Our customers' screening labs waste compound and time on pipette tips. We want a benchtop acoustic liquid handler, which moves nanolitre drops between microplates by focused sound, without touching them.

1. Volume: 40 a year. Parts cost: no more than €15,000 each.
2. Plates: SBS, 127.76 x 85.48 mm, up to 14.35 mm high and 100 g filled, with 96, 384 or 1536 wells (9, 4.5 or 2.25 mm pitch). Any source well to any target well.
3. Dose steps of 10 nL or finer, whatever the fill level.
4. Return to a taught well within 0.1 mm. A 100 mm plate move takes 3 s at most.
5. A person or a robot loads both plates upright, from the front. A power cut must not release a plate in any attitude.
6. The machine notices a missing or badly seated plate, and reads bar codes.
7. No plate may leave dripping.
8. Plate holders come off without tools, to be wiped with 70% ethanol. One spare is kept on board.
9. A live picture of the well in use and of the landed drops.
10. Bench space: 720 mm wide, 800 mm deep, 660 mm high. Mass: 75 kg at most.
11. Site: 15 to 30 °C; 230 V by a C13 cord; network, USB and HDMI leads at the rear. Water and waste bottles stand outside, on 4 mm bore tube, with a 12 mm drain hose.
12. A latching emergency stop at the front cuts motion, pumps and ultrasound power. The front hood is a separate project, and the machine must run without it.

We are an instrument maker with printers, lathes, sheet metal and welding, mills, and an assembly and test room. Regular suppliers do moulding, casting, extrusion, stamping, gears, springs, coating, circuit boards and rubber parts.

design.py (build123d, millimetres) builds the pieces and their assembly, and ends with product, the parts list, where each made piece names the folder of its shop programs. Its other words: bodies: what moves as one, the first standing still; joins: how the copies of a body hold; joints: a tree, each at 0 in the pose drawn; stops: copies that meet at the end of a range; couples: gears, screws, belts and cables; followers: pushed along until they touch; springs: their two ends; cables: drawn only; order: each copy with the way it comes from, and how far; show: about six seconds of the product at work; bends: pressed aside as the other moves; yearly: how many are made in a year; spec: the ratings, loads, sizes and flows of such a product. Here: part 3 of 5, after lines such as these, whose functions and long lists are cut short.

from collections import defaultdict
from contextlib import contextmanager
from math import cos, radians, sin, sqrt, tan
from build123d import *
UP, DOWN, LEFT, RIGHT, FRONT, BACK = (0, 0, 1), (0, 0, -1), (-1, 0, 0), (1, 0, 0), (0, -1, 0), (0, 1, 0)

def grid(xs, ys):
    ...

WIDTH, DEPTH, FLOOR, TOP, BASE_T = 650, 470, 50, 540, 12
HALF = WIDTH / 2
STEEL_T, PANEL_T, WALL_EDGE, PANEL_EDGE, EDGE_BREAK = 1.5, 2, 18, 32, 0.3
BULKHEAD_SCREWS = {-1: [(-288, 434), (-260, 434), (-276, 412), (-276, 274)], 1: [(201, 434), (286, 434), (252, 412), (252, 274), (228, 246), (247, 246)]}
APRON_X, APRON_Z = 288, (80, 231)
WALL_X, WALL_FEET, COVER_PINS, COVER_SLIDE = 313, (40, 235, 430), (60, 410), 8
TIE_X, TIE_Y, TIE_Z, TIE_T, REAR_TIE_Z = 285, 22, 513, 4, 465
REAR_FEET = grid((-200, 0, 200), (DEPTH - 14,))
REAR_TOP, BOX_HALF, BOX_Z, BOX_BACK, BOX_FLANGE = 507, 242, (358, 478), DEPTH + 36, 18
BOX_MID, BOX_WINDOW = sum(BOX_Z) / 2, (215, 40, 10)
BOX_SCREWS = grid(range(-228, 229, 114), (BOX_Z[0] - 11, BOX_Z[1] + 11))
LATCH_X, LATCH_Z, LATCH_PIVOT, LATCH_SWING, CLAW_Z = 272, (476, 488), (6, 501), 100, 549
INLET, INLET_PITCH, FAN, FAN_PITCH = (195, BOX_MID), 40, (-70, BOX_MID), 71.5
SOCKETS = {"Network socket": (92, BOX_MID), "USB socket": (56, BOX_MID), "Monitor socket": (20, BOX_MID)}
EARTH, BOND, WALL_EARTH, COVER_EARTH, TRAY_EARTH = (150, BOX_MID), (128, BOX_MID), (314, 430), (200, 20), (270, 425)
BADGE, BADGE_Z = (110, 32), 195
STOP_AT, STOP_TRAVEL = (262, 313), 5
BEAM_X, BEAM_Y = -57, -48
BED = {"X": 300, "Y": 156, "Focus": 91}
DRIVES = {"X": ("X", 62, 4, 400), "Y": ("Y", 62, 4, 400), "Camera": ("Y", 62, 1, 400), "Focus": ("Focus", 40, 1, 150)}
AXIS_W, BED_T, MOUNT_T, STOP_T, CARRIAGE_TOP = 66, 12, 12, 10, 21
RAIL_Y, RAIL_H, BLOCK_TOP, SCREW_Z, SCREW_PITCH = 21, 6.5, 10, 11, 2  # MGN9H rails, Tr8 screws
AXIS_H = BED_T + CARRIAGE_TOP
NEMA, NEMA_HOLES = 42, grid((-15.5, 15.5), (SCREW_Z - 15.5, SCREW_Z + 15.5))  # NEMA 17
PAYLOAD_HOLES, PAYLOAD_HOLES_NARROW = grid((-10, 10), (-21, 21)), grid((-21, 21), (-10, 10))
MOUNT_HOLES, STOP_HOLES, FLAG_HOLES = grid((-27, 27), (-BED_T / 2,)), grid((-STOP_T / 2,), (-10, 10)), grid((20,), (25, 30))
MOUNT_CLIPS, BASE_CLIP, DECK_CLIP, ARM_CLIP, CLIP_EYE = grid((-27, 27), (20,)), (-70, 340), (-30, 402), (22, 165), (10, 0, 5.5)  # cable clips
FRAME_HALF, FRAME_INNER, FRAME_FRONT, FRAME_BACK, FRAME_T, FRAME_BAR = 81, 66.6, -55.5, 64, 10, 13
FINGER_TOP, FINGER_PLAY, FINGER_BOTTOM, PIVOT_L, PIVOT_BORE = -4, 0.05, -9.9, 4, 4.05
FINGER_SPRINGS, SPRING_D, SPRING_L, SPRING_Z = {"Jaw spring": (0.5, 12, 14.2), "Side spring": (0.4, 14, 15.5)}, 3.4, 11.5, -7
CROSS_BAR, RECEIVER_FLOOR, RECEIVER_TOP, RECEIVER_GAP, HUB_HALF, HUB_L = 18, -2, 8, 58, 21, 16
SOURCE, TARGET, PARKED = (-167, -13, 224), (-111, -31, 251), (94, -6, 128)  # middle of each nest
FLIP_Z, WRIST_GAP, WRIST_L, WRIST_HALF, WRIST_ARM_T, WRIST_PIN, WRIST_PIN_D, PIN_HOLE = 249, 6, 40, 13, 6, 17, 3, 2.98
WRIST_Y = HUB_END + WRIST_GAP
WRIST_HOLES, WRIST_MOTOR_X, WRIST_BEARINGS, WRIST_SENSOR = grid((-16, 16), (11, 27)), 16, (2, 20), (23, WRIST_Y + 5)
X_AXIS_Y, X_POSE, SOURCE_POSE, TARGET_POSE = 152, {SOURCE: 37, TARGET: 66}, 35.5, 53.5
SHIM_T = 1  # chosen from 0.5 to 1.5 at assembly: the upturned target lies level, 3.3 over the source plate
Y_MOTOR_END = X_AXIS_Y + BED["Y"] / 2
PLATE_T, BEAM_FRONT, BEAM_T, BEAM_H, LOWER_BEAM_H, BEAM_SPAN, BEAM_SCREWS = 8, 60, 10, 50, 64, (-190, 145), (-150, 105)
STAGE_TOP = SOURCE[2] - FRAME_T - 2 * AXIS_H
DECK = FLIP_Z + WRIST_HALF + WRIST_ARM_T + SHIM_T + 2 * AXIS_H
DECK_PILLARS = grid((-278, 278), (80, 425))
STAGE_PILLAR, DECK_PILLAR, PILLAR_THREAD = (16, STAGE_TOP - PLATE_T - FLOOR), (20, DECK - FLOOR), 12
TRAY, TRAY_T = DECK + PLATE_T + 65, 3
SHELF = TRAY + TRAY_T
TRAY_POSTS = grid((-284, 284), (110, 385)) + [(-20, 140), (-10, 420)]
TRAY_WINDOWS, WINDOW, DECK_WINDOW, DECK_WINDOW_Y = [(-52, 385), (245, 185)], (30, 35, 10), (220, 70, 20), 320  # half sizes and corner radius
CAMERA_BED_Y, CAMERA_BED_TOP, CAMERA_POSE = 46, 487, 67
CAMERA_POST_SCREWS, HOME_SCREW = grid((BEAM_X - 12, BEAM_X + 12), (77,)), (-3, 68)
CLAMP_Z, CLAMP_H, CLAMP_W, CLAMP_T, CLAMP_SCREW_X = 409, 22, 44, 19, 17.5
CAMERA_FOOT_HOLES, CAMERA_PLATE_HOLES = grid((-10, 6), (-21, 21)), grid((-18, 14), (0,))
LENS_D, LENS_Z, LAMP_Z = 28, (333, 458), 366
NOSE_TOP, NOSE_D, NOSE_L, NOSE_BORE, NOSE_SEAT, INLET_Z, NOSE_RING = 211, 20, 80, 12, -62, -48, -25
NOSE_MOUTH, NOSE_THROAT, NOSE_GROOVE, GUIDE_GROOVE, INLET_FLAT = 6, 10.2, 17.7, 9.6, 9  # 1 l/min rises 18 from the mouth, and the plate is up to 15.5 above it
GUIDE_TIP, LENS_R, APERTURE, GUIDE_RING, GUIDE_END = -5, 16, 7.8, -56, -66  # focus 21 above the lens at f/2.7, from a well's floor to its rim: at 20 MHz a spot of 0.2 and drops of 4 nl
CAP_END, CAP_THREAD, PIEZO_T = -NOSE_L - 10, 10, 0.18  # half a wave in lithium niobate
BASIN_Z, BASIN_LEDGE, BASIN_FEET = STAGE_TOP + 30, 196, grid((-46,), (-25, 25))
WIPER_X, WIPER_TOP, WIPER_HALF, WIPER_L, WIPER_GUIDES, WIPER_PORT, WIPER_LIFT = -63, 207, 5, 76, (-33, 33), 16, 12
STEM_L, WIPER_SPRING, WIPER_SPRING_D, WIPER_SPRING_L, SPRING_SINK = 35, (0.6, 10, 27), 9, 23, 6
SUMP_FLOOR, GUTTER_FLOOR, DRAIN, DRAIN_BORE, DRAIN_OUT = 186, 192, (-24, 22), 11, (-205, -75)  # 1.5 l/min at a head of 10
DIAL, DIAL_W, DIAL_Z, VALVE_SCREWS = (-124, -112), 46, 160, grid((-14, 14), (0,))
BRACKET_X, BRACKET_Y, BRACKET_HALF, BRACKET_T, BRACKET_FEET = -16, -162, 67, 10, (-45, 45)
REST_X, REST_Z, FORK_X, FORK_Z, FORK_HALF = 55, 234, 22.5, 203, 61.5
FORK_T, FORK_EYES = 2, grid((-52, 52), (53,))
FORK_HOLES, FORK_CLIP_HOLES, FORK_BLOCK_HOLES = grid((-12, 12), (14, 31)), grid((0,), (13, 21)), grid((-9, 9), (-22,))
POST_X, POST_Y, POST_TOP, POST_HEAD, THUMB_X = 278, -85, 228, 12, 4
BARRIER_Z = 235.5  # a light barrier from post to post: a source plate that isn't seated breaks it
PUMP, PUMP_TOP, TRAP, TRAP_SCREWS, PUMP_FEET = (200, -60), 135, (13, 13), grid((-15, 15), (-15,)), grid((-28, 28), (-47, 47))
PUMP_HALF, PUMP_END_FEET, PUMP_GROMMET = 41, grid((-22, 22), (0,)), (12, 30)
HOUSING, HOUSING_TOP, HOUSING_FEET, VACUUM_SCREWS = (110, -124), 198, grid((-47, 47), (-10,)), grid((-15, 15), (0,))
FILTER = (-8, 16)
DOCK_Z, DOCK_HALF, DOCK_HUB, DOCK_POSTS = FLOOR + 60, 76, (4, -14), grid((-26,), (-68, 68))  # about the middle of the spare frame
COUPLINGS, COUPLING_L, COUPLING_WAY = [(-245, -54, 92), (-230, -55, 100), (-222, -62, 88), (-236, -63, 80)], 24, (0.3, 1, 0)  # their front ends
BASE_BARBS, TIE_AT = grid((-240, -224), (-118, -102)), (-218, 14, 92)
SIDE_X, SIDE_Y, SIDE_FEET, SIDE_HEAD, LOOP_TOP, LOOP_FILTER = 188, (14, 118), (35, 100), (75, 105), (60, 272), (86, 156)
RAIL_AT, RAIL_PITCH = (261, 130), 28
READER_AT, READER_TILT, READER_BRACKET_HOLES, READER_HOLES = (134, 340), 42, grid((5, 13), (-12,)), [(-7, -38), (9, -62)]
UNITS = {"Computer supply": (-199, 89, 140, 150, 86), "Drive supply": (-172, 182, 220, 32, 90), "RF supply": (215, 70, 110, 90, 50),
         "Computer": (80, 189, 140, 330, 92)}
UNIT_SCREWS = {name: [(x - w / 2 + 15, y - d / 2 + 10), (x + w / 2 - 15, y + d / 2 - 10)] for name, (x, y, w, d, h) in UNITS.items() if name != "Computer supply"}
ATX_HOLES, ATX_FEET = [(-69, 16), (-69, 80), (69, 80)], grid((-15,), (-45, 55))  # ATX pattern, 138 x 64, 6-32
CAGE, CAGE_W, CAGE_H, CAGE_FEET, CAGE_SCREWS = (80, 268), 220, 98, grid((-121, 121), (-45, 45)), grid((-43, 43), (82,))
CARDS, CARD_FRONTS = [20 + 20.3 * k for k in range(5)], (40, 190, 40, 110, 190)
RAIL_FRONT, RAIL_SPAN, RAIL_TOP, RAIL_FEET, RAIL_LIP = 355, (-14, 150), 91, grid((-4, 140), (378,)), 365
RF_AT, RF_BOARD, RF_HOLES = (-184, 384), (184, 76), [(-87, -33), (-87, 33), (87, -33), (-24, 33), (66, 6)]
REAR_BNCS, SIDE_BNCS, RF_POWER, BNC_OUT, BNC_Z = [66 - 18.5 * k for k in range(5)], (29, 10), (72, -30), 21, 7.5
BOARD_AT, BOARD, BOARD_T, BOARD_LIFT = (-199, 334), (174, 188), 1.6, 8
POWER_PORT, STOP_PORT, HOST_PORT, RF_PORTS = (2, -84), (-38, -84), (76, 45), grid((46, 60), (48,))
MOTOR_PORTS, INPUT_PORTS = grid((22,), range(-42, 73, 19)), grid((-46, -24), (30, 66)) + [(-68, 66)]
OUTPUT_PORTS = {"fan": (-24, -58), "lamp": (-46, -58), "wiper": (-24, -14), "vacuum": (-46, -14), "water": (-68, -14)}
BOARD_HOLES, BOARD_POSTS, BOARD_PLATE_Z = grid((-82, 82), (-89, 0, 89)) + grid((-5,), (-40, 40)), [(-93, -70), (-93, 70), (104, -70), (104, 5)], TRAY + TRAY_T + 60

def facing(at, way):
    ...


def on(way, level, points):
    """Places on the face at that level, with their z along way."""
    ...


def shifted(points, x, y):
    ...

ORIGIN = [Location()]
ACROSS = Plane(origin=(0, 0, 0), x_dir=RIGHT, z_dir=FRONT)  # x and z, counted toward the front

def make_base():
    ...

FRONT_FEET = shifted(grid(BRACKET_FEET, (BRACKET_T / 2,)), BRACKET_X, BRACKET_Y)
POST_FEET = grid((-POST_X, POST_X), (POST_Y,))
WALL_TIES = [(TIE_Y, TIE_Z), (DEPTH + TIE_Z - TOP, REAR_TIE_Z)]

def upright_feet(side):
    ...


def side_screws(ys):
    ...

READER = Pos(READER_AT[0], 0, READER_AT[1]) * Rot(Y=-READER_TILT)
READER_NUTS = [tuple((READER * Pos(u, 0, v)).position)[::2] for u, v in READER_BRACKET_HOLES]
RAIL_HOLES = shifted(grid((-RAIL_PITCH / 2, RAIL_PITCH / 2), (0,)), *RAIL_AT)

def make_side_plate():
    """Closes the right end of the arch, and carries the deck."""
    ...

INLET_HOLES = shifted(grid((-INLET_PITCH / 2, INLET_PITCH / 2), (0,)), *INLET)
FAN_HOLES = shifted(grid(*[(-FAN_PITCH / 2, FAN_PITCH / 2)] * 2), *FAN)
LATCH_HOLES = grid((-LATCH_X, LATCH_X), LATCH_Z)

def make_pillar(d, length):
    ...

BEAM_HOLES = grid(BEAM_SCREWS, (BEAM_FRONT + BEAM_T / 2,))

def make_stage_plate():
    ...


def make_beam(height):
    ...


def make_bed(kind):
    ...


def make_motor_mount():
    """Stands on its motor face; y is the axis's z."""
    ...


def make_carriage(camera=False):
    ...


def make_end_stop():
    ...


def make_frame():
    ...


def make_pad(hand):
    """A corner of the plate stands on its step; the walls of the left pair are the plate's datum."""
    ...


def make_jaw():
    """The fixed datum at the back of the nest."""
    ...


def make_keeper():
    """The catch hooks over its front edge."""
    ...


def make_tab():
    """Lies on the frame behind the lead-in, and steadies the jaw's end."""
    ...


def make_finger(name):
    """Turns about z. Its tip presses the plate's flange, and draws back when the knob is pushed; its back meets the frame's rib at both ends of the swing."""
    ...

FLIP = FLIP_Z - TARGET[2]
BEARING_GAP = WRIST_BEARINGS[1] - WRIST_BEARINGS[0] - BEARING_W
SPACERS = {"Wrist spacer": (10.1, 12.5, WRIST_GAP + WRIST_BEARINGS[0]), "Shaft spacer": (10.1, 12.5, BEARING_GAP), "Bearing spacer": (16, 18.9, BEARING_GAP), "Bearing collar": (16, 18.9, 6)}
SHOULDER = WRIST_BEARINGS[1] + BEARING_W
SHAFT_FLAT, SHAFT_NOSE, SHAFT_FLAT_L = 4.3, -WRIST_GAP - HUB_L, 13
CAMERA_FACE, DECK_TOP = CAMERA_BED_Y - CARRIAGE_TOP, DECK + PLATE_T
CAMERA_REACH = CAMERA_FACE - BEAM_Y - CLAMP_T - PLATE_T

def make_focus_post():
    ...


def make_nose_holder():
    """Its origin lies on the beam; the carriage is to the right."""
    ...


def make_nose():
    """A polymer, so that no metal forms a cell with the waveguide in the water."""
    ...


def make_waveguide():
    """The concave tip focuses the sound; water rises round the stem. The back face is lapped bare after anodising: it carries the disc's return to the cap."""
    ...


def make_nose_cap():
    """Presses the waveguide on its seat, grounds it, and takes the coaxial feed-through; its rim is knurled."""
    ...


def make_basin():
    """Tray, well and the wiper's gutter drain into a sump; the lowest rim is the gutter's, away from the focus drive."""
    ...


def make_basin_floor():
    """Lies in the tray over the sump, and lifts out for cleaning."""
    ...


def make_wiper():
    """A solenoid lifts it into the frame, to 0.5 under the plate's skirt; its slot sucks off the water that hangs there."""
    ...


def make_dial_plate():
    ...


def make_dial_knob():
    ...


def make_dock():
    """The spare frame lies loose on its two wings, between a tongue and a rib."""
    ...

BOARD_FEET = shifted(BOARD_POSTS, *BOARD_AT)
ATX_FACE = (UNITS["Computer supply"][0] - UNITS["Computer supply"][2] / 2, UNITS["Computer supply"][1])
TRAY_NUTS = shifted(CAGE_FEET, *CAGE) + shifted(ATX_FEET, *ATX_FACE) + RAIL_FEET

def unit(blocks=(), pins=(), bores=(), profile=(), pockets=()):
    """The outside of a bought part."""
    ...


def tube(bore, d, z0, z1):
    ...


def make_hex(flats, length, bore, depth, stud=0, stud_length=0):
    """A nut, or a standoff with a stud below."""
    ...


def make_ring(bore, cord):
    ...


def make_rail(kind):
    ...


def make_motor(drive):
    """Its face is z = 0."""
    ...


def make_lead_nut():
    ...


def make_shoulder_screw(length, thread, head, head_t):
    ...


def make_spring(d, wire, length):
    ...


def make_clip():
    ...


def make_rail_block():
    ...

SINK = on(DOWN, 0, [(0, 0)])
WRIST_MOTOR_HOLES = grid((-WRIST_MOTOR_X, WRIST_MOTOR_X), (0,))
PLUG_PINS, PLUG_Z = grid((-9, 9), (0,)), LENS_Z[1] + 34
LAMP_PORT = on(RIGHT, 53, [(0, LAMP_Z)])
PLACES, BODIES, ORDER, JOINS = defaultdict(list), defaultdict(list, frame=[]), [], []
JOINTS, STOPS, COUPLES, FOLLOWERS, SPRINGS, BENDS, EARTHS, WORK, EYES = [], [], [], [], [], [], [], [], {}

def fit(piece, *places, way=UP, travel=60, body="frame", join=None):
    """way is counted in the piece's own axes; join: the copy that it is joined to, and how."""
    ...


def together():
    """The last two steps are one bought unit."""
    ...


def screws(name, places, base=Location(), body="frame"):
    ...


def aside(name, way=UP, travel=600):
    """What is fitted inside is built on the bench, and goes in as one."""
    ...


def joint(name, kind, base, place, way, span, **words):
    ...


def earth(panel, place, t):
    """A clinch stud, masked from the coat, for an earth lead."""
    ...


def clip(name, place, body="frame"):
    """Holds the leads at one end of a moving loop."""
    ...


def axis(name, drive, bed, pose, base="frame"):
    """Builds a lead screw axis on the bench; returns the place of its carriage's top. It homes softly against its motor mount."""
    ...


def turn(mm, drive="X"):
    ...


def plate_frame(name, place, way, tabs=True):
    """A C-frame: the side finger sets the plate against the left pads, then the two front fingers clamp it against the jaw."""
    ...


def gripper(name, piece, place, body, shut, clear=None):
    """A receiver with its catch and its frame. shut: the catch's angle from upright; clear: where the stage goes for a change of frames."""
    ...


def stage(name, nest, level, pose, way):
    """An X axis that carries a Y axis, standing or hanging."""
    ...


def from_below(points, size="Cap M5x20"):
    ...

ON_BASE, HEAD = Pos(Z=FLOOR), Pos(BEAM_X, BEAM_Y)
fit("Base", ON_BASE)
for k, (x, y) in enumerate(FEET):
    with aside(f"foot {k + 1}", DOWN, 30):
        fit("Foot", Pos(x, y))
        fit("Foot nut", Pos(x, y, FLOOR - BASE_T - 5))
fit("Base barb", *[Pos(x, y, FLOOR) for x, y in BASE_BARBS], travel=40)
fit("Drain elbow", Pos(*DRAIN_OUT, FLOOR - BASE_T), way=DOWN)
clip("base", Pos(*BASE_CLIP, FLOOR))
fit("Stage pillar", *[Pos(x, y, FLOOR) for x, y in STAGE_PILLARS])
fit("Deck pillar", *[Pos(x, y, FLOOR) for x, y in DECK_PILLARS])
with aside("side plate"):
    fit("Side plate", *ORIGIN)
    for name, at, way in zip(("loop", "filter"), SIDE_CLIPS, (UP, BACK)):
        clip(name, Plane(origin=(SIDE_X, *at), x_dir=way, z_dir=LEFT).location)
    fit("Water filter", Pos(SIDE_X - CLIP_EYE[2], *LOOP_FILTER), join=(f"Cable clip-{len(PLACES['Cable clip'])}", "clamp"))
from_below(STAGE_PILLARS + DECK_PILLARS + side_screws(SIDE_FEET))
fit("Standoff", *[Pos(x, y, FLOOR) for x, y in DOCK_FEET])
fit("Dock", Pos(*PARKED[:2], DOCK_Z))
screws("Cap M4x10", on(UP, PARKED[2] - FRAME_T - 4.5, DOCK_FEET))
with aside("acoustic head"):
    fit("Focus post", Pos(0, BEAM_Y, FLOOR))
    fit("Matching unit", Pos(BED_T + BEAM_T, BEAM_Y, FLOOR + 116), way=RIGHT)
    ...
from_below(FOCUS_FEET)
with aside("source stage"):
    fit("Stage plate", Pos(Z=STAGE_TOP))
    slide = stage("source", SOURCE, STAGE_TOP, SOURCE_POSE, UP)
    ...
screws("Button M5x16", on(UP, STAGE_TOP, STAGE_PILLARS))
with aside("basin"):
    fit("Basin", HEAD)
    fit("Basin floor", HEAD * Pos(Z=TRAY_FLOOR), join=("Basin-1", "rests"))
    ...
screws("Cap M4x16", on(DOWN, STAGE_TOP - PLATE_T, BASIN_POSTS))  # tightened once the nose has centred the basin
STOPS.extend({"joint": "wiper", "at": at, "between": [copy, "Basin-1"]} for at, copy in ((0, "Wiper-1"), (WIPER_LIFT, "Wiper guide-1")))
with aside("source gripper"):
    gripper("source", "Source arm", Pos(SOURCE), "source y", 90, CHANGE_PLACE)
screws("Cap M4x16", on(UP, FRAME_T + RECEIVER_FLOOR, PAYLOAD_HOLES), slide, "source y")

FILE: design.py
with aside("target stage"):
    fit("Deck", Pos(Z=DECK))
    fit("Deck edging", Pos(0, DECK_WINDOW_Y, DECK), join=("Deck-1", "clamp"))
    clip("deck", facing((*DECK_CLIP, DECK), DOWN))
    slide = stage("target", TARGET, DECK, TARGET_POSE, DOWN)
    fit("Beam", Pos(0, BEAM_FRONT + BEAM_T / 2, DECK) * Rot(X=180))
    screws("Cap M5x16", on(UP, DECK_TOP, BEAM_HOLES))
    target, arm = Pos(TARGET), Pos(*TARGET[:2], FLIP_Z + WRIST_HALF)
    wrist = target * Plane(origin=(0, WRIST_Y, FLIP), x_dir=RIGHT, z_dir=BACK).location
    with aside("wrist", DOWN, 100):
        fit("Wrist block", wrist, body="target y")
        fit("Pin", *[wrist * Pos(x, WRIST_PIN_D, -5) for x in (WRIST_PIN, -WRIST_PIN)], way=DOWN, body="target y", join=("Wrist block-1", "press"))
        with aside("wrist spindle", BACK, 80):  # each bearing is pressed on by its inner ring, and the whole slides into the block
            fit("Wrist shaft", wrist, body="flip")
            for z in WRIST_BEARINGS[::-1]:
                fit("Bearing outer ring", wrist * Pos(Z=z), way=DOWN, body="target y")
                fit("Bearing inner ring", wrist * Pos(Z=z), way=DOWN, body="flip", join=("Wrist shaft-1", "press"))
                together()
                if z == WRIST_BEARINGS[1]:
                    fit("Shaft spacer", wrist * Pos(Z=z - BEARING_GAP), way=DOWN, body="flip")
                    fit("Bearing spacer", wrist * Pos(Z=z - BEARING_GAP), way=DOWN, body="target y")
        fit("Bearing collar", wrist * Pos(Z=SHOULDER), body="target y")
        screws("Set M3x3", on(BACK, SPACERS["Bearing collar"][1] / 2 + 3, [(0, SHOULDER + 3)]), wrist, "target y")
        fit("Wrist spacer", wrist * Pos(Z=-WRIST_GAP), way=DOWN, body="flip")
        with aside("target gripper", FRONT, 60):
            gripper("target", "Wrist bar", target, "flip", 0)
            fit("Pin", wrist * Pos(WRIST_PIN, 0, -WRIST_GAP - 5), body="flip", join=("Wrist bar-1", "press"))
        screws("Set M4x5", on(FRONT, -SHAFT_FLAT - 5, [(0, -WRIST_GAP - HUB_L / 2)]), wrist, "flip")
        fit("Wrist motor", wrist * Pos(Z=WRIST_L), body="target y")
        fit("Wrist motor shaft", wrist * Pos(Z=WRIST_L), body="flip")
        together()
        screws("Cap M3x8", on(UP, WRIST_L + 3, WRIST_MOTOR_HOLES), wrist, "target y")
        screws("Set M4x5", on(BACK, 6.5, [(0, WRIST_L - 6)]), wrist, "flip")
        fit("Wrist arm", arm, body="target y")
        fit("Wrist sensor", arm * Pos(*WRIST_SENSOR, WRIST_ARM_T), body="target y")  # sees the bar pass as the frame turns
        screws("Button M3x12", on(UP, WRIST_ARM_T, shifted(WRIST_HOLES, 0, WRIST_Y)), arm, "target y")
        screws("Cap M3x8", on(UP, WRIST_ARM_T + 3, [WRIST_SENSOR]), arm, "target y")
        clip("wrist", arm * facing((*ARM_CLIP, 0), DOWN) * Rot(Z=180), "target y")
        fit("Wrist shim", *[slide * Pos(Y=y) for _, y in PAYLOAD_HOLES[:2]], way=DOWN, body="target y")
    screws("Cap M4x16", on(UP, WRIST_ARM_T + SHIM_T, PAYLOAD_HOLES), slide, "target y")
    FLIP_PLACE = {"target x motor": turn(BED["X"] - STOP_T - AXIS_W / 2 - X_POSE[TARGET]), "target y motor": turn(-3.5), "target catch": 90}
    joint("flip", "hinge", "target y", wrist, DOWN, (0, 180), after=FLIP_PLACE, holds_by=["Wrist motor shaft-1", "Wrist motor-1"])
    STOPS.extend({"joint": "flip", "at": at, "between": ["Pin-3", pin]} for at, pin in ((0, "Pin-1"), (180, "Pin-2")))
    with aside("camera slide", UP, 200):
        fit("Camera post", Pos(BEAM_X, 0, DECK_TOP))
        slide = axis("camera", "Camera", Plane(origin=(BEAM_X, CAMERA_BED_Y, CAMERA_BED_TOP), x_dir=DOWN, z_dir=FRONT).location, CAMERA_POSE)
        fit("Camera block", slide, body="camera")
        screws("Cap M4x16", on(UP, 6, CAMERA_FOOT_HOLES), slide, "camera")
        fit("Camera plate", slide * Pos(Z=CAMERA_REACH), body="camera")
        screws("Cap M4x12", on(UP, CAMERA_REACH + PLATE_T - 4.5, CAMERA_PLATE_HOLES), slide, "camera")
        fit("Flag", slide, body="camera")
        screws("Cap M2.5x6", on(UP, 1, FLAG_HOLES), slide, "camera")
    screws("Cap M5x16", on(DOWN, DECK, CAMERA_POST_SCREWS))
    fit("Home sensor", Pos(*HOME_SCREW, DECK_TOP), way=RIGHT)
    screws("Cap M3x10", on(UP, DECK_TOP + 4, [HOME_SCREW]))
screws("Cap M5x16", on(UP, DECK_TOP, DECK_PILLARS + side_screws(SIDE_HEAD)))

fit("Tray standoff", *[Pos(x, y, DECK_TOP) for x, y in TRAY_POSTS])
with aside("electronics"):
    fit("Tray", Pos(Z=TRAY))
    fit("Clinch nut M4", *on(DOWN, TRAY, TRAY_NUTS), join=("Tray-1", "press"))
    earth("Tray-1", Pos(*TRAY_EARTH, TRAY), TRAY_T)
    fit("Window edging", *[Pos(x, y, TRAY) for x, y in TRAY_WINDOWS], join=("Tray-1", "clamp"))
    rf = Pos(*RF_AT, TRAY)
    fit("Board standoff", *[rf * Pos(at) for at in RF_HOLES], join=("Tray-1", "press"))
    fit("RF board", rf * Pos(Z=BOARD_LIFT))
    screws("Button M3x6", on(UP, BOARD_LIFT + BOARD_T, RF_HOLES), rf)
    shelf, cage = Pos(Z=SHELF), Pos(*CAGE, SHELF)
    with aside("card rail", UP, 100):
        fit("Card rail", shelf)
        fit("Clinch nut M3", *on(DOWN, SHELF + RAIL_TOP - PANEL_T, grid(CARDS, (RAIL_LIP,))), travel=10, join=("Card rail-1", "press"))
    for name, (x, y, *_) in UNITS.items():
        fit(name, Pos(x, y, SHELF), travel=150)
    screws("Button M4x8", on(DOWN, TRAY, sum(UNIT_SCREWS.values(), [])))
    screws("Button M3x6", on(UP, RAIL_TOP + 1, grid(CARDS, (RAIL_LIP,))), shelf)
    with aside("card cage", UP, 150):
        fit("Card cage", cage)
        for place in (cage, cage * Rot(Z=180)):
            with aside(f"cage side {len(PLACES['Cage side']) + 1}", DOWN, 100):
                side = fit("Cage side", place)
                fit("Clinch nut M4", *[place * p for p in on(LEFT, (CAGE_W - PANEL_T) / 2, CAGE_SCREWS)], travel=10, join=(side, "press"))
            screws("Button M4x8", on(RIGHT, CAGE_W / 2 + 1.5 * PANEL_T, CAGE_SCREWS), place)
    atx = Pos(*ATX_FACE, TRAY + TRAY_T)
    fit("Supply bracket", atx, way=LEFT)
    fit("Supply screw", *[atx * p for p in on(LEFT, -PANEL_T, ATX_HOLES)], travel=12)
    screws("Button M4x8", on(UP, TRAY + TRAY_T + PANEL_T, TRAY_NUTS))
    fit("Standoff", *on(DOWN, BOARD_PLATE_Z, BOARD_FEET), way=DOWN)
    screws("Button M4x8", on(DOWN, TRAY, BOARD_FEET))
screws("Button M4x8", on(UP, TRAY + TRAY_T, TRAY_POSTS))
plate = Pos(*BOARD_AT, BOARD_PLATE_Z)
with aside("board", UP, 100):
    fit("Board plate", plate)
    fit("Board standoff", *[plate * Pos(x, y) for x, y in BOARD_HOLES], join=("Board plate-1", "press"))
    fit("IO board", plate * Pos(Z=BOARD_LIFT))
    screws("Button M3x6", on(UP, BOARD_LIFT + BOARD_T, BOARD_HOLES), plate)
fit("Nut M4", *[plate * Pos(x, y, PANEL_T) for x, y in BOARD_POSTS])

with aside("rear panel", BACK, 100):
    fit("Rear panel", *ORIGIN)
    fit("Clinch nut M3", *on(FRONT, DEPTH - PANEL_T, LATCH_HOLES + BOX_SCREWS), join=("Rear panel-1", "press"))
    fit("Clinch nut M4", *on(UP, FLOOR + PANEL_T, REAR_FEET), travel=10, join=("Rear panel-1", "press"))
    fit("Panel edging", Pos(0, DEPTH, BOX_MID) * ACROSS.location, join=("Rear panel-1", "clamp"))
    with aside("rear box", BACK, 60):
        fit("Rear box", *ORIGIN)
        fit("Clinch nut M3", *on(FRONT, BOX_BACK - PANEL_T, INLET_HOLES), join=("Rear box-1", "press"))
        for name, at in SOCKETS.items():
            place, = on(BACK, BOX_BACK, [at])
            fit(name, place)
            fit("Socket nut", place, way=DOWN)
        for place in on(FRONT, BOX_BACK, [EARTH, BOND]):
            earth("Rear box-1", place, PANEL_T)
        fit("Mains inlet", Pos(INLET[0], BOX_BACK, INLET[1]), way=BACK)
        screws("Button M3x8", on(BACK, BOX_BACK + 3, INLET_HOLES))
        fit("Fan", Pos(FAN[0], BOX_BACK - PANEL_T, FAN[1]), way=FRONT)
        screws("Button M4x35", on(BACK, BOX_BACK, FAN_HOLES))
        fit("Fan nut", *on(FRONT, BOX_BACK - PANEL_T - 25, FAN_HOLES), travel=15)
    screws("Button M3x8", on(BACK, DEPTH + PANEL_T, BOX_SCREWS))
from_below(REAR_FEET, "Cap M4x16")  # rear panel and walls come off from outside, with a short key under the base's rim
for side, hand in ((-1, "Left"), (1, "Right")):
    with aside(f"{hand} wall", (side, 0, 0), 100):
        wall = fit(f"{hand} wall", *ORIGIN)
        fit("Cover pin", *[Pos(side * WALL_X, y, TOP - STEEL_T) for y in COVER_PINS], way=DOWN, join=(wall, "press"))
        fit("Clinch nut M4", *on(UP, FLOOR + STEEL_T, grid((side * WALL_X,), WALL_FEET)), travel=10, join=(wall, "press"))
        earth(wall, *on(FRONT, DEPTH, [(side * WALL_EARTH[0], WALL_EARTH[1])]), STEEL_T)
        fit("Wall tie", Pos(side * TIE_X, TIE_Y, TOP) * Rot(Z=90 - 90 * side), Plane(origin=(side * TIE_X, DEPTH, REAR_TIE_Z), x_dir=(side, 0, 0), z_dir=BACK).location, way=LEFT)
        screws("Button M4x6", on((side, 0, 0), side * HALF, WALL_TIES))
    from_below(grid((side * WALL_X,), WALL_FEET), "Cap M4x16")
    fit(f"{hand} upright", *ORIGIN, way=FRONT, travel=300)
    from_below(upright_feet(side))
    with aside(f"{hand} bulkhead", FRONT, 300):
        bulkhead = fit(f"{hand} bulkhead", *ORIGIN)
        fit(f"{hand} edging", *ORIGIN, way=(-side, 0, -1), join=(bulkhead, "clamp"))
        if side > 0:
            fit("Clinch nut M3", *on(BACK, PANEL_T, READER_NUTS), join=(bulkhead, "press"))
            stop = facing((STOP_AT[0], 0, STOP_AT[1]), FRONT)
            fit("Stop disc", stop)
            fit("Stop switch", stop)
            fit("Stop button", stop, body="stop")
            together()
            fit("Stop nut", stop, way=DOWN, travel=50)
            joint("stop", "slide", "frame", stop, DOWN, (0, STOP_TRAVEL), holds_by=["Stop button-1", "Stop switch-1"])
    screws("Button M4x10", on(FRONT, 0, BULKHEAD_SCREWS[side]))
    screws("Button M4x6", on(UP, TOP, [(side * TIE_X, TIE_Y)]))
    screws("Button M4x6", on(BACK, DEPTH, [(side * TIE_X, REAR_TIE_Z)]))

pump, trap = Pos(*PUMP, FLOOR), Pos(*shifted([TRAP], *PUMP)[0], PUMP_TOP)
with aside("pump box ends"):
    fit("Pump box ends", pump)
    fit("Grommet", pump * on(RIGHT, -PUMP_HALF, [PUMP_GROMMET])[0], way=DOWN, travel=10, join=("Pump box ends-1", "snap"))
screws("Cap M4x10", on(UP, PANEL_T, PUMP_END_FEET), pump)
with aside("pump"):
    fit("Pump box", pump)
    fit("Water pump", trap * Pos(Z=-PANEL_T), way=DOWN, travel=100)
    screws("Button M3x8", on(UP, 0, TRAP_SCREWS), trap)
    fit("Bubble trap", trap)
screws("Cap M4x10", on(UP, PANEL_T, PUMP_FEET), pump)
fit("Mounting rail", Pos(RAIL_AT[0], 0, RAIL_AT[1]), way=FRONT)
screws("Button M4x10", on(FRONT, -1, RAIL_HOLES))

fit("Sensor amplifier", Pos(RAIL_AT[0], 0, RAIL_AT[1]), way=FRONT, join=("Mounting rail-1", "snap"))
with aside("apron", FRONT, 300):
    fit("Apron", ON_BASE)
    fit("Badge", Pos(Z=BADGE_Z), way=FRONT, join=("Apron-1", "glue"))
screws("Button M4x12", on(FRONT, -PANEL_T, grid((-APRON_X, APRON_X), APRON_Z)))
housing = Pos(*HOUSING, FLOOR)
with aside("vacuum pump", UP, 300):
    fit("Vacuum pump", housing)
    fit("Vacuum filter", housing * on(BACK, 20, [FILTER])[0])
from_below(shifted(VACUUM_SCREWS, *HOUSING), "Cap M4x20")
fit("Pump housing", housing, travel=300)
screws("Cap M4x12", on(UP, 4, HOUSING_FEET), housing)
bracket, fork = Pos(BRACKET_X, BRACKET_Y, FLOOR) * ACROSS.location, Pos(BRACKET_X + FORK_X, BRACKET_Y + BRACKET_T, FORK_Z)
with aside("front bracket"):
    fit("Front bracket", bracket)
    rests = grid((-REST_X, REST_X), (REST_Z - FLOOR,))
    fit("Rest block", *[bracket * Pos(p) for p in rests])
    screws("Cap M4x20", on(DOWN, -BRACKET_T, rests), bracket)
    fit("Fork block", fork, way=BACK)
    screws("Cap M4x20", on(FRONT, -BRACKET_T, FORK_BLOCK_HOLES), fork)
    fit("Fork", fork)
    fit("Fibre head", *[fork * Pos(eye) for eye in FORK_EYES], way=DOWN, join=("Fork-1", "glue"))
    screws("Button M3x6", on(UP, FORK_T, FORK_HOLES), fork)
    fit("Fibre clip", fork * Pos(Z=FORK_T))
    screws("Button M3x12", on(UP, FORK_T + 5, FORK_CLIP_HOLES), fork)
from_below(FRONT_FEET)
for side in (-1, 1):
    post = Pos(side * POST_X, POST_Y, FLOOR) * Rot(Z=90 - 90 * side)
    head = post * Pos(Z=POST_TOP - FLOOR)
    with aside(f"post {side:+}"):
        fit("Corner post", post)
        fit("Post head", head)
        fit("Barrier head", head * Pos(-10.5, 0, POST_HEAD))
        screws("Button M2.5x8", on(UP, POST_HEAD + 3, [(-10.5, 0)]), head)
        with aside(f"thumbscrew {side:+}", UP, 40):
            fit("Thumbscrew", head * Pos(THUMB_X, 0, POST_HEAD + 14))
            fit("Lock nut", head * Pos(THUMB_X, 0, POST_HEAD), way=DOWN)
from_below(POST_FEET)
fit("Reader bracket", READER, way=FRONT)
screws("Button M3x6", on(FRONT, -PANEL_T, READER_BRACKET_HOLES), READER)
fit("Barcode reader", READER * Pos(Z=-PANEL_T), way=FRONT, travel=100)
screws("Button M3x6", on(UP, 0, READER_HOLES), READER)
clamp = HEAD * Pos(Z=CLAMP_Z)
fit("Lens saddle", clamp, way=FRONT, body="camera")
with aside("optics", FRONT, 200):
    fit("Lens", HEAD, body="camera")
    fit("Lamp", HEAD * LAMP_PORT[0], body="camera")
    fit("Camera", HEAD, body="camera")
    fit("Camera plug", HEAD * Pos(Z=PLUG_Z), body="camera")
fit("Lens cap", clamp * Rot(Z=180), way=BACK, body="camera")
screws("Cap M3x35", on(FRONT, 10 - CLAMP_T, grid((-CLAMP_SCREW_X, CLAMP_SCREW_X), (0,))), clamp, "camera")

fit("Coupling", *[facing(at, COUPLING_WAY) for at in COUPLINGS])
ORDER[-1] = {"put": ORDER[-1]["put"], "in_place": "threaded"}
fit("Cable tie", facing(TIE_AT, BACK))
ORDER[-1] = {"put": ORDER[-1]["put"], "in_place": "tied"}

# The spare frame is laid in by hand, tilted, with its rear arm first
JOINS.append([plate_frame("spare", Pos(PARKED) * Rot(Z=-90), UP, tabs=False), "Dock-1", "rests"])
ORDER[-1] = {"put": ORDER[-1]["put"], "turn": {"at": [PARKED[0], PARKED[1] + DOCK_HALF, PARKED[2] - FRAME_T], "axis": list(LEFT), "angle": 30},
             "path": [(0, -3, 3), (0, -20, 6), (0, 0, 80), (0, -100, 60), (0, -200, 0)]}

with aside("cover", UP, 100):
    fit("Cover", Pos(Z=TOP))
    fit("Front lip", Pos(Z=TOP), way=FRONT, join=("Cover-1", "weld"))  # TIG, ground flush
    fit("Rear lip", Pos(0, DEPTH - STEEL_T, TOP), way=BACK, join=("Cover-1", "weld"))
    earth("Rear lip-1", Pos(Z=TOP) * on(FRONT, DEPTH, [COVER_EARTH])[0], STEEL_T)
ORDER[-1]["path"] = [(0, COVER_SLIDE, 0), (0, 0, 100)]
JOINS += [["Cover-1", "Left wall-1", "rests"], ["Cover-1", "Right wall-1", "rests"]]  # it slides forward under the heads of four pins, and the latches keep it there
for x, name in ((-LATCH_X, "left latch"), (LATCH_X, "right latch")):
    base = fit("Latch", Pos(x, DEPTH), way=BACK)
    hook = fit("Latch hook", Pos(x, DEPTH), body=name)
    together()
    joint(name, "hinge", "frame", Pos(x, DEPTH + LATCH_PIVOT[0], LATCH_PIVOT[1]), LEFT, (0, LATCH_SWING), holds_by=[hook, base])
screws("Button M3x6", on(BACK, DEPTH + 1.5, LATCH_HOLES))

# Cables and tubes: each point is a place and the way the cable runs there
CABLES = []


def cable(d, finish, *points, body="frame", end="frame"):
    bodies = [p[4] if len(p) > 4 else b for p, b in zip(points, [body, *["frame"] * (len(points) - 2), end])]
    CABLES.append({"d": d, "finish": finish, "through": [[b, list(p[:3]), list(p[3])] for b, p in zip(bodies, points)]})


def port(at):
    return (*shifted([at], *BOARD_AT)[0], BOARD_PLATE_Z + BOARD_LIFT + BOARD_T, DOWN)


def harness(at, *points, body="frame", d=4):
    """Rises through the windows of deck and tray to a port of the board."""
    x = -75 + 3 * (len(CABLES) % 16)
    cable(d, JACKET, *points, (x, 370, 300, UP), (x, 380, 480, UP), (-120, port(at)[1], 520, LEFT), port(at), body=body)


def eye(name, way, aside=0):
    """A lead's place in a cable clip."""
    place, body = EYES[name]
    return (*(place * Pos(X=aside)).position, way, body)


def on_floor(x):
    return (x, 20, FLOOR + 5, BACK), (x, 250, FLOOR + 5, BACK)


JACKET, LEAD_BLACK, GREEN, TUBE = "#9a9c9e plastic", "black rubber", "#6fa52a plastic", "#cfcab8 plastic"
cable(5.5, LEAD_BLACK, (BEAM_X, BEAM_Y, PLUG_Z + 36, UP), (-22, -30, 552, (1, 0.8, -0.3)), (-10, 8, 526, (0, 1, -0.3)), (-4, 110, 505, BACK), (CARDS[0] - 1, 170, 465, (1, 1, 0)), body="camera")
cable(4, "#cfcfc6 plastic", (BEAM_X + 75, BEAM_Y, LAMP_Z, RIGHT), (74, -38, 444, UP), (-15, -22, 536, (-1, 0.6, 0)), (-9, 8, 520, BACK), (-9, 120, 520, BACK), (-150, 240, 525, (-1, 1, 0)), port(OUTPUT_PORTS["lamp"]), body="camera")
cable(3, LEAD_BLACK, (143, -26, 335, BACK), (168, 8, 296, (0, 1, -0.3)), (175, 220, 296, BACK), (190, 300, 337, UP), (225, 235, 375, FRONT), (245, 175, 420, UP), (150, 150, 470, LEFT), (CARDS[-1] + 1, 196, 480, LEFT))
cable(3, LEAD_BLACK, (64.5, -101, 201.5, (1, -1, 0)), (77, -132, 204, (0.5, -1, -0.1)), (93, -159, 202, (1, -1, -0.2)), (117, -170, 184, (1, 0, -1)), (160, -168, 80, (1, 0, -1)), (252, -120, 58, BACK), (265, -34, 100, BACK))
cable(3, LEAD_BLACK, (-51.5, -101, 201.5, (-1, -1, 0)), (-58, -118, 190, DOWN), (-20, -120, 150, DOWN), (35, -100, 62, (1, 1, -1)), (65, -81, 55, RIGHT), (135, -66, 55, (1, 1, 0)), (150, -20, 62, (1, 1, 1)), (178, -13, 120, UP), (182, -14, 205, UP), (215, -15, 236, RIGHT), (265, -20, 164, DOWN))
for at, z in zip((*INPUT_PORTS[:2], INPUT_PORTS[4]), (61, 65, 69)):
    harness(at, (265, -20, 94, DOWN), (250, -9, z, LEFT), (185, -9, z, LEFT), *on_floor(z + 99), d=3)
# The light barrier's two fibres run to the amplifier
for side, run in ((-1, [(-250, -14, 60, (1, 1, 0)), (-150, 8, 54, RIGHT), (130, 8, 54, RIGHT), (200, -5, 56, RIGHT)]), (1, [(252, -70, 70, (0, 1, -0.5))])):
    x = side * (POST_X - 16.5)
    cable(2.2, LEAD_BLACK, (x, POST_Y, BARRIER_Z - 3.5, DOWN), (x, POST_Y, 110, DOWN), *run, (265, -20 - 8 * side, 94, UP))
harness(INPUT_PORTS[2], (HOME_SCREW[0], HOME_SCREW[1] + 6, DECK_TOP + 2, BACK), (-20, 260, 360, BACK), d=2.5)
for at, nest, z in zip(MOTOR_PORTS[0:3:2], (SOURCE, TARGET), (STAGE_TOP + BED_T + SCREW_Z, DECK - BED_T - SCREW_Z)):
    x = nest[0] - X_POSE[nest] - MOUNT_T - DRIVES["X"][1]
    harness(at, (x, X_AXIS_Y, z, LEFT), (x - 15, 330, min(z, 248), BACK))
# Leads that move are high-flex, and lie in loops between clips: beside the target's Y axis, and behind both stages
MOTOR_END, SOURCE_Y_Z, TARGET_Y_Z = Y_MOTOR_END + MOUNT_T + DRIVES["Y"][1], STAGE_TOP + AXIS_H + BED_T + SCREW_Z, DECK - AXIS_H - BED_T - SCREW_Z
WRIST_END = TARGET[1] + WRIST_Y + WRIST_L + 66
harness(MOTOR_PORTS[1], (SOURCE[0], MOTOR_END, SOURCE_Y_Z, BACK), (SOURCE[0] + 37, MOTOR_END - 20, SOURCE_Y_Z + 28, FRONT, "source x"), eye("source y", DOWN), (-150, 270, 75, (0.3, 1, -1)), eye("base", BACK), body="source x")
for at, aside_by, d, start, *lead in ((MOTOR_PORTS[3], -2, 4, (TARGET[0], MOTOR_END, TARGET_Y_Z, BACK, "target x"), (TARGET[0] + 35, MOTOR_END - 20, TARGET_Y_Z - 30, FRONT, "target x")),
                                      (MOTOR_PORTS[4], 2, 4, (TARGET[0], WRIST_END, FLIP_Z, BACK, "target y"), (TARGET[0] + 15, WRIST_END + 15, FLIP_Z + 2, RIGHT, "target y"), eye("wrist", FRONT, -2),
                                       (TARGET[0] + 56, 85, 250, RIGHT, "target y"), (TARGET[0] + 80, 170, 245, BACK, "target x")),
                                      (INPUT_PORTS[3], 0, 2.5, (TARGET[0] + 28, TARGET[1] + WRIST_SENSOR[1], FLIP_Z + 20.5, RIGHT, "target y"), eye("wrist", BACK, 2), (TARGET[0] + 108, 190, 258, BACK, "target x"))):
    cable(d, JACKET, start, *lead, eye("target y", UP, aside_by), (TARGET[0] + 56, 275, 295, (0.7, 1, 0), "target x"), (25, 370, 275, BACK), (-10, 440, 325, LEFT),
          eye("deck", FRONT, aside_by), (-45 + 2 * aside_by, 370, 360, UP), (-45 + 2 * aside_by, 380, 480, UP), (-120, port(at)[1], 520, LEFT), port(at))
harness(MOTOR_PORTS[5], (-11, BEAM_Y + NEMA / 2, 65, BACK), *on_floor(-25))
cable(4, JACKET, (BEAM_X, 56, 550, BACK), (-90, 220, 530, BACK), port(MOTOR_PORTS[6]))
GROMMET = (PUMP[0] - PUMP_HALF, PUMP[1] + PUMP_GROMMET[0], FLOOR + PUMP_GROMMET[1])
harness(OUTPUT_PORTS["water"], (194, -60, 100, LEFT), (GROMMET[0], GROMMET[1] - 4, GROMMET[2], LEFT), (140, -30, 62, BACK), *on_floor(140))
harness(OUTPUT_PORTS["vacuum"], (HOUSING[0] + 12, -104, 70, BACK), *on_floor(150))
cable(4, JACKET, (FAN[0] + 38, BOX_BACK - 27, FAN[1] + 22, FRONT), (FAN[0] + 34, 448, 472, UP), (-80, 425, 524, (-1, -0.4, 0)), (-150, 400, 524, (-1, -1, 0)), port(OUTPUT_PORTS["fan"]))
harness(OUTPUT_PORTS["wiper"], (BEAM_X + WIPER_X, BEAM_Y, STAGE_TOP - PLATE_T - 40, DOWN), *on_floor(-120))
harness(STOP_PORT, (STOP_AT[0], 48, STOP_AT[1], BACK), (240, 300, 300, BACK))
cable(5, "#b02a22 plastic", (-101, 174, SHELF + 95, UP), (-150, 215, 522, (-1, 1, 0)), port(POWER_PORT))
cable(8, JACKET, (CARDS[0], RAIL_FRONT - 1, 480, BACK), (-5, 405, 495, LEFT), (-70, 392, 520, LEFT), port(HOST_PORT))
cable(8, LEAD_BLACK, (-129, 130, 460, RIGHT), (-40, 125, 450, RIGHT), (10, 125, SHELF + 5, RIGHT))
MAINS = (INLET[0], BOX_BACK - 34, INLET[1] + 14, FRONT)
ROUND_TRAY = [(150, 456, 400, LEFT), (-280, 456, 400, LEFT), (-311, 420, 402, FRONT), (-311, 230, 420, FRONT)]
for way_in in ([*ROUND_TRAY, (-308, 75, 450, FRONT), (-269, 45, 450, RIGHT)], [*ROUND_TRAY, (-282, 182, 440, RIGHT)], [(284, 340, 425, FRONT), (286, 150, 425, FRONT), (240, 115, 425, FRONT)]):
    cable(7, LEAD_BLACK, MAINS, *way_in)
# The inlet's earth has a stud to itself; tray, walls and cover have leads from the next, and the rest is bonded through masked screw seats
tray_earth, main_earth, bond, left_earth, *others = EARTHS
cable(3, GREEN, (INLET[0] - 8, BOX_BACK - 34, INLET[1], FRONT), main_earth)
for run in ([(240, 420, 440, RIGHT), tray_earth], [(60, 462, 468, LEFT), (-230, 462, 468, LEFT), (-295, 445, 440, LEFT), left_earth], *[[(235, 425, 490, RIGHT), end] for end in others]):
    cable(3, GREEN, (*bond[:3], FRONT), (bond[0], 455, 435, (0, -1, 0.5)), *run)
# The 36 V of the RF board pass the safety relay
RF_TOP = TRAY + BOARD_LIFT + BOARD_T
cable(4, LEAD_BLACK, (200, 115, 425, BACK), (212, 195, 435, BACK), (212, 385, 435, BACK), (0, 405, 440, LEFT), (-110, 385, 510, LEFT), port(RF_PORTS[0]))
cable(4, LEAD_BLACK, (*port(RF_PORTS[1])[:3], UP), (-75, 365, 480, DOWN), (-95, 356, 448, LEFT), (*shifted([RF_POWER], *RF_AT)[0], RF_TOP, DOWN))
for (x, z), card in zip(SOCKETS.values(), CARDS[::-1]):
    cable(5, JACKET, (x, BOX_BACK - 32, z, FRONT), (card, RAIL_FRONT - 1, SHELF + 22, FRONT))
# Coaxial leads: five from the rear sockets and one from the side to the computer's cards, and one down to the transducer
for k, x in enumerate(REAR_BNCS):
    x += RF_AT[0]
    cable(5, LEAD_BLACK, (x, RF_AT[1] + RF_BOARD[1] / 2 + BNC_OUT, RF_TOP + BNC_Z, BACK), (x + 6, 458, 465, UP), (-85, 428 + 5 * (k % 3), 503 + 5 * (k // 3), (1, -0.3, 0)),
          (20, 410 + 5 * (k % 3), 490 + 5 * (k // 3), (1, -0.2, -0.2)), (CARDS[3 + k % 2], RAIL_FRONT - 1, 482 - 14 * (k // 2), FRONT))
level, transducer = [(RF_AT[0] + RF_BOARD[0] / 2 + BNC_OUT, RF_AT[1] + y, RF_TOP + BNC_Z, RIGHT) for y in SIDE_BNCS]
cable(5, LEAD_BLACK, level, (10, 400, 450, (1, -0.3, 0.3)), (CARDS[2], RAIL_FRONT - 1, 470, FRONT))
cable(4, LEAD_BLACK, transducer, (-48, 390, 400, DOWN), (-55, 365, 337, DOWN), (-40, 360, 200, DOWN), (30, 200, 70, FRONT), (26, 0, 100, UP), (26, -27, 154, UP))
cable(3, LEAD_BLACK, (26, -69, 154, DOWN), (10, -92, 110, LEFT), (-48, -72, 80, BACK), (BEAM_X, BEAM_Y, NOSE_TOP + CAP_END - 12, UP), end="focus")


def hose(k, *run, **words):
    """Rises from a barb in the base, and passes its coupling and the tie."""
    start, way = Vector(COUPLINGS[k]), Vector(COUPLING_WAY).normalized()
    strand = (TIE_AT[0] + (-3, -3, 3, 3)[k], TIE_AT[1], TIE_AT[2] + (-3, 3, 3, -3)[k], BACK)
    cable(6, TUBE, (*BASE_BARBS[(1, 0, 3, 2)[k]], FLOOR + 13, UP), (*start, COUPLING_WAY), (*start + way * COUPLING_L, COUPLING_WAY), strand, *run, **words)


# The four hoses lead to the water bottle, to the room and, for vacuum pump and wiper, to the waste bottle that traps the spray
hose(0, (-190, 62, 66, (1, 0.3, -0.3)), (-120, 62, 62, RIGHT), (110, 25, 62, RIGHT), (GROMMET[0], GROMMET[1] + 3, GROMMET[2], RIGHT), (194, -40, 90, RIGHT))
hose(1, (-185, 50, 72, (1, 0, -0.4)), (-120, 48, 60, RIGHT), (50, 10, 60, (1, -1, 0)), (HOUSING[0] - 20, HOUSING[1] + 20, FLOOR + 28, FRONT))
hose(2, (-190, 38, 110, RIGHT), (-160, -5, 128, (0.3, -1, 0)), (-144, -32, 144, UP), (BEAM_X + WIPER_X, BEAM_Y + WIPER_PORT, BASIN_LEDGE - 13, UP), end="wiper")
hose(3, (-190, 36, 66, (1, -0.3, -0.3)), (-140, -60, 58, (1, -1, 0)), (17, -98, 60, RIGHT), (60, -90, 62, RIGHT), (HOUSING[0] + FILTER[0], HOUSING[1] + 35, FLOOR + FILTER[1], FRONT))
# From the bubble trap the water climbs a loop above the nose, which so can't siphon it, and passes the filter to the valve
LOOP_X = SIDE_X - CLIP_EYE[2]
cable(6, "clear", (PUMP[0] + TRAP[0], PUMP[1] + TRAP[1] + 25, PUMP_TOP + 8, BACK), (196, -8, 155, (-1, 0, 1)), (LOOP_X - 2, 2, 200, UP), (LOOP_X, 14, 245, (0, 0.5, 1)), eye("loop", BACK),
      (LOOP_X, LOOP_FILTER[0] + 4, 225, DOWN), (LOOP_X, LOOP_FILTER[0], LOOP_FILTER[1] + 17, DOWN))
cable(6, TUBE, (LOOP_X, LOOP_FILTER[0], LOOP_FILTER[1] - 16, DOWN), (170, 40, 85, FRONT), (135, -50, 95, (-0.5, -1, 0)), (100, -84, 95, LEFT), (-60, -104, 130, LEFT), (DIAL[0] + 32, DIAL[1] + 8, DIAL_Z - 6, LEFT))
# From the valve's front barb the hose runs in an easy S to the nose, which it follows up and down
cable(6, TUBE, (DIAL[0] + 32, DIAL[1] - 8, DIAL_Z - 6, RIGHT), (-75, -103, 156, BACK), (-96, -65, 161, BACK), (BEAM_X - INLET_FLAT - 13, BEAM_Y, NOSE_TOP + INLET_Z, RIGHT), end="focus")
cable(16, JACKET, (BEAM_X + DRAIN[0], BEAM_Y + DRAIN[1], BASIN_Z - 22, DOWN), (-135, -12, 118, (-1, 0, -0.15)), (-195, -35, 108, (-0.5, -1, -0.3)), (*DRAIN_OUT, FLOOR + 20, DOWN))


def placed(piece, shape):
    return [place * shape for place in PLACES[piece]]


if __name__ == "__main__":
    assembly = Compound(children=[
        *placed("Base", make_base()),  # Base
        *placed("Foot", unit(profile=[(0, 0), (50, 0), (50, 10), (18, 18), (10, 18), (10, FLOOR), (0, FLOOR)])),  # Foot
        *placed("Foot nut", make_hex(16, 5, 10, 5)),  # Foot nut
        *placed("Stage pillar", make_pillar(*STAGE_PILLAR)),  # Stage pillar
        *placed("Deck pillar", make_pillar(*DECK_PILLAR)),  # Deck pillar
        *placed("Side plate", make_side_plate()),  # Side plate
        *placed("Water filter", unit(profile=[(2.5, -16), (4, -16), (4, -9), (9, -8), (9, 4), (10.8, 4), (10.8, 9), (4, 10), (4, 17), (2.5, 17)])),  # Water filter
        *placed("Focus post", make_focus_post()),  # Focus post
        *placed("Matching unit", unit([(0, 8, -33, 33, -12, 6)], bores=[(3.4, on(RIGHT, 0, grid((-26, 26), (0,)))), (6, on(RIGHT, 3, grid((-26, 26), (0,))))])),  # Matching unit
        *placed("Focus bed", make_bed("Focus")),  # Focus bed
        *placed("Focus rail", make_rail("Focus")),  # Focus rail
        *placed("Focus block", make_rail_block()),  # Focus block
        *placed("Carriage", make_carriage()),  # Carriage
        *placed("Camera carriage", make_carriage(True)),  # Camera carriage
        *placed("Lead nut", make_lead_nut()),  # Lead nut
        *placed("Fast lead nut", make_lead_nut()),  # Fast lead nut
        *placed("Motor mount", make_motor_mount()),  # Motor mount
        *placed("Focus motor", make_motor("Focus")),  # Focus motor
        *placed("Focus lead screw", unit(pins=[(8, [Pos(Z=2)], BED["Focus"] + 8)])),  # Focus lead screw
        *placed("End stop", make_end_stop()),  # End stop
        *placed("Nose holder", make_nose_holder()),  # Nose holder
        *placed("Nose", make_nose()),  # Nose
        *placed("Nose seal", make_ring(17, 1.5)),  # Nose seal
        *placed("Waveguide", make_waveguide()),  # Waveguide
        *placed("Waveguide seal", make_ring(9, 1.5)),  # Waveguide seal
        *placed("Piezo disc", unit(pins=[(8, SINK, PIEZO_T)])),  # Piezo disc
        *placed("Nose cap", make_nose_cap()),  # Nose cap
        *placed("Feed-through", unit(profile=[(0, -12), (6.3, -12), (6.3, -3), (13, -3), (13, 0), (10, 0), (10, 8), (7, 8), (7, 18), (1.5, 18), (1.5, GUIDE_END - CAP_END - PIEZO_T), (0, GUIDE_END - CAP_END - PIEZO_T)])),  # Feed-through
        *placed("Barb", unit(profile=[(2.5, -3.5), (5, -3.5), (5, 0), (8, 0), (8, 4), (3.8, 4), (3.8, 8), (4.8, 8), (3.5, 13), (2.5, 13)])),  # Barb
        *placed("Drain barb", unit(profile=[(DRAIN_BORE, -8), (16, -8), (16, 0), (20, 0), (20, 5), (13, 5), (13, 14), (14.5, 14), (12.5, 22), (DRAIN_BORE, 22)])),  # Drain barb
        *placed("Drain elbow", unit(pins=[(13, on(LEFT, 0, [(0, -16)]), 32)], bores=[(DRAIN_BORE, [Pos(Z=-16)], 50), (DRAIN_BORE, on(LEFT, 3, [(0, -16)]), 36)], profile=[(0, -25), (20, -25), (20, 0), (16, 0), (16, BASE_T), (13, BASE_T), (13, 24), (14.5, 24), (12.5, 32), (0, 32)])),  # Drain elbow
        *placed("Cable clip", make_clip()),  # Cable clip
        *placed("Stage plate", make_stage_plate()),  # Stage plate
        *placed("X bed", make_bed("X")),  # X bed
        *placed("X rail", make_rail("X")),  # X rail
        *placed("X block", make_rail_block()),  # X block
        *placed("X motor", make_motor("X")),  # X motor
        *placed("X lead screw", unit(pins=[(8, [Pos(Z=2)], BED["X"] + 8)])),  # X lead screw
        *placed("Y bed", make_bed("Y")),  # Y bed
        *placed("Y rail", make_rail("Y")),  # Y rail
        *placed("Y block", make_rail_block()),  # Y block
        *placed("Y motor", make_motor("Y")),  # Y motor
        *placed("Y lead screw", unit(pins=[(8, [Pos(Z=2)], BED["Y"] + 8)])),  # Y lead screw
        *placed("Camera motor", make_motor("Camera")),  # Camera motor
        *placed("Camera lead screw", unit(pins=[(8, [Pos(Z=2)], BED["Y"] + 8)])),  # Camera lead screw
        *placed("Beam", make_beam(BEAM_H)),  # Beam
        *placed("Lower beam", make_beam(LOWER_BEAM_H)),  # Lower beam
        *placed("Basin standoff", make_hex(7, 30, 4, 10, 4, 8)),  # Basin standoff
        *placed("Flow valve", unit([(-DIAL_W / 2, DIAL_W / 2, -DIAL_W / 2, DIAL_W / 2, STAGE_TOP - DIAL_Z, 0)], [(10, ORIGIN, 7), (4, on(RIGHT, DIAL_W / 2, grid((-8, 8), (-6,))), 9)], [(4, on(UP, STAGE_TOP - DIAL_Z, VALVE_SCREWS), 9)])),  # Flow valve
        *placed("Valve stem", unit(pins=[(5.95, [Pos(Z=7)], 10)], pockets=[(-3, -2.2, -3, 3, 9, 17)])),  # Valve stem
        *placed("Dial plate", make_dial_plate()),  # Dial plate
        *placed("Dial nut", make_hex(16, 5, 10, 5)),  # Dial nut
        *placed("Dial knob", make_dial_knob()),  # Dial knob
        *placed("Basin", make_basin()),  # Basin
        *placed("Basin floor", make_basin_floor()),  # Basin floor
        *placed("Wiper", make_wiper()),  # Wiper
        *placed("Wiper solenoid", unit(profile=[(0, -40), (20, -40), (20, 0), (12, 0), (12, 16), (4.1, 16), (4.1, -10), (0, -10)])),  # Wiper solenoid
        *placed("Wiper plunger", unit(profile=[(0, -8), (4, -8), (4, 18.35), (0, 18.35)])),  # Wiper plunger
        *placed("Wiper guide", make_shoulder_screw(30, 6, 7, 3)),  # Wiper guide
        *placed("Wiper stem", make_hex(5.5, STEM_L, 3, 8, 3, 6)),  # Wiper stem
        *placed("Wiper spring", make_spring(WIPER_SPRING_D, WIPER_SPRING[0], WIPER_SPRING_L)),  # Wiper spring
        *placed("Drip disc", tube(3.2, 20, 0, 1)),  # Drip disc
        *placed("Standoff", make_hex(7, 60, 4, 10, 4, 7)),  # Standoff
        *placed("Dock", make_dock()),  # Dock
        *placed("Frame", make_frame()),  # Frame
        *placed("Left pad", make_pad(-1)),  # Left pad
        *placed("Right pad", make_pad(1)),  # Right pad
        *placed("Keeper", make_keeper()),  # Keeper
        *placed("Left finger", make_finger("Left finger")),  # Left finger
        *placed("Right finger", make_finger("Right finger")),  # Right finger
        *placed("Side finger", make_finger("Side finger")),  # Side finger
        *placed("Jaw spring", make_spring(SPRING_D, FINGER_SPRINGS["Jaw spring"][0], SPRING_L)),  # Jaw spring
        *placed("Side spring", make_spring(SPRING_D, FINGER_SPRINGS["Side spring"][0], SPRING_L)),  # Side spring
        *placed("Jaw", make_jaw()),  # Jaw
        *placed("Pivot screw", make_shoulder_screw(PIVOT_L, -FINGER_TOP, 6, 1.8)),  # Pivot screw
        *placed("Jaw tab", make_tab()),  # Jaw tab
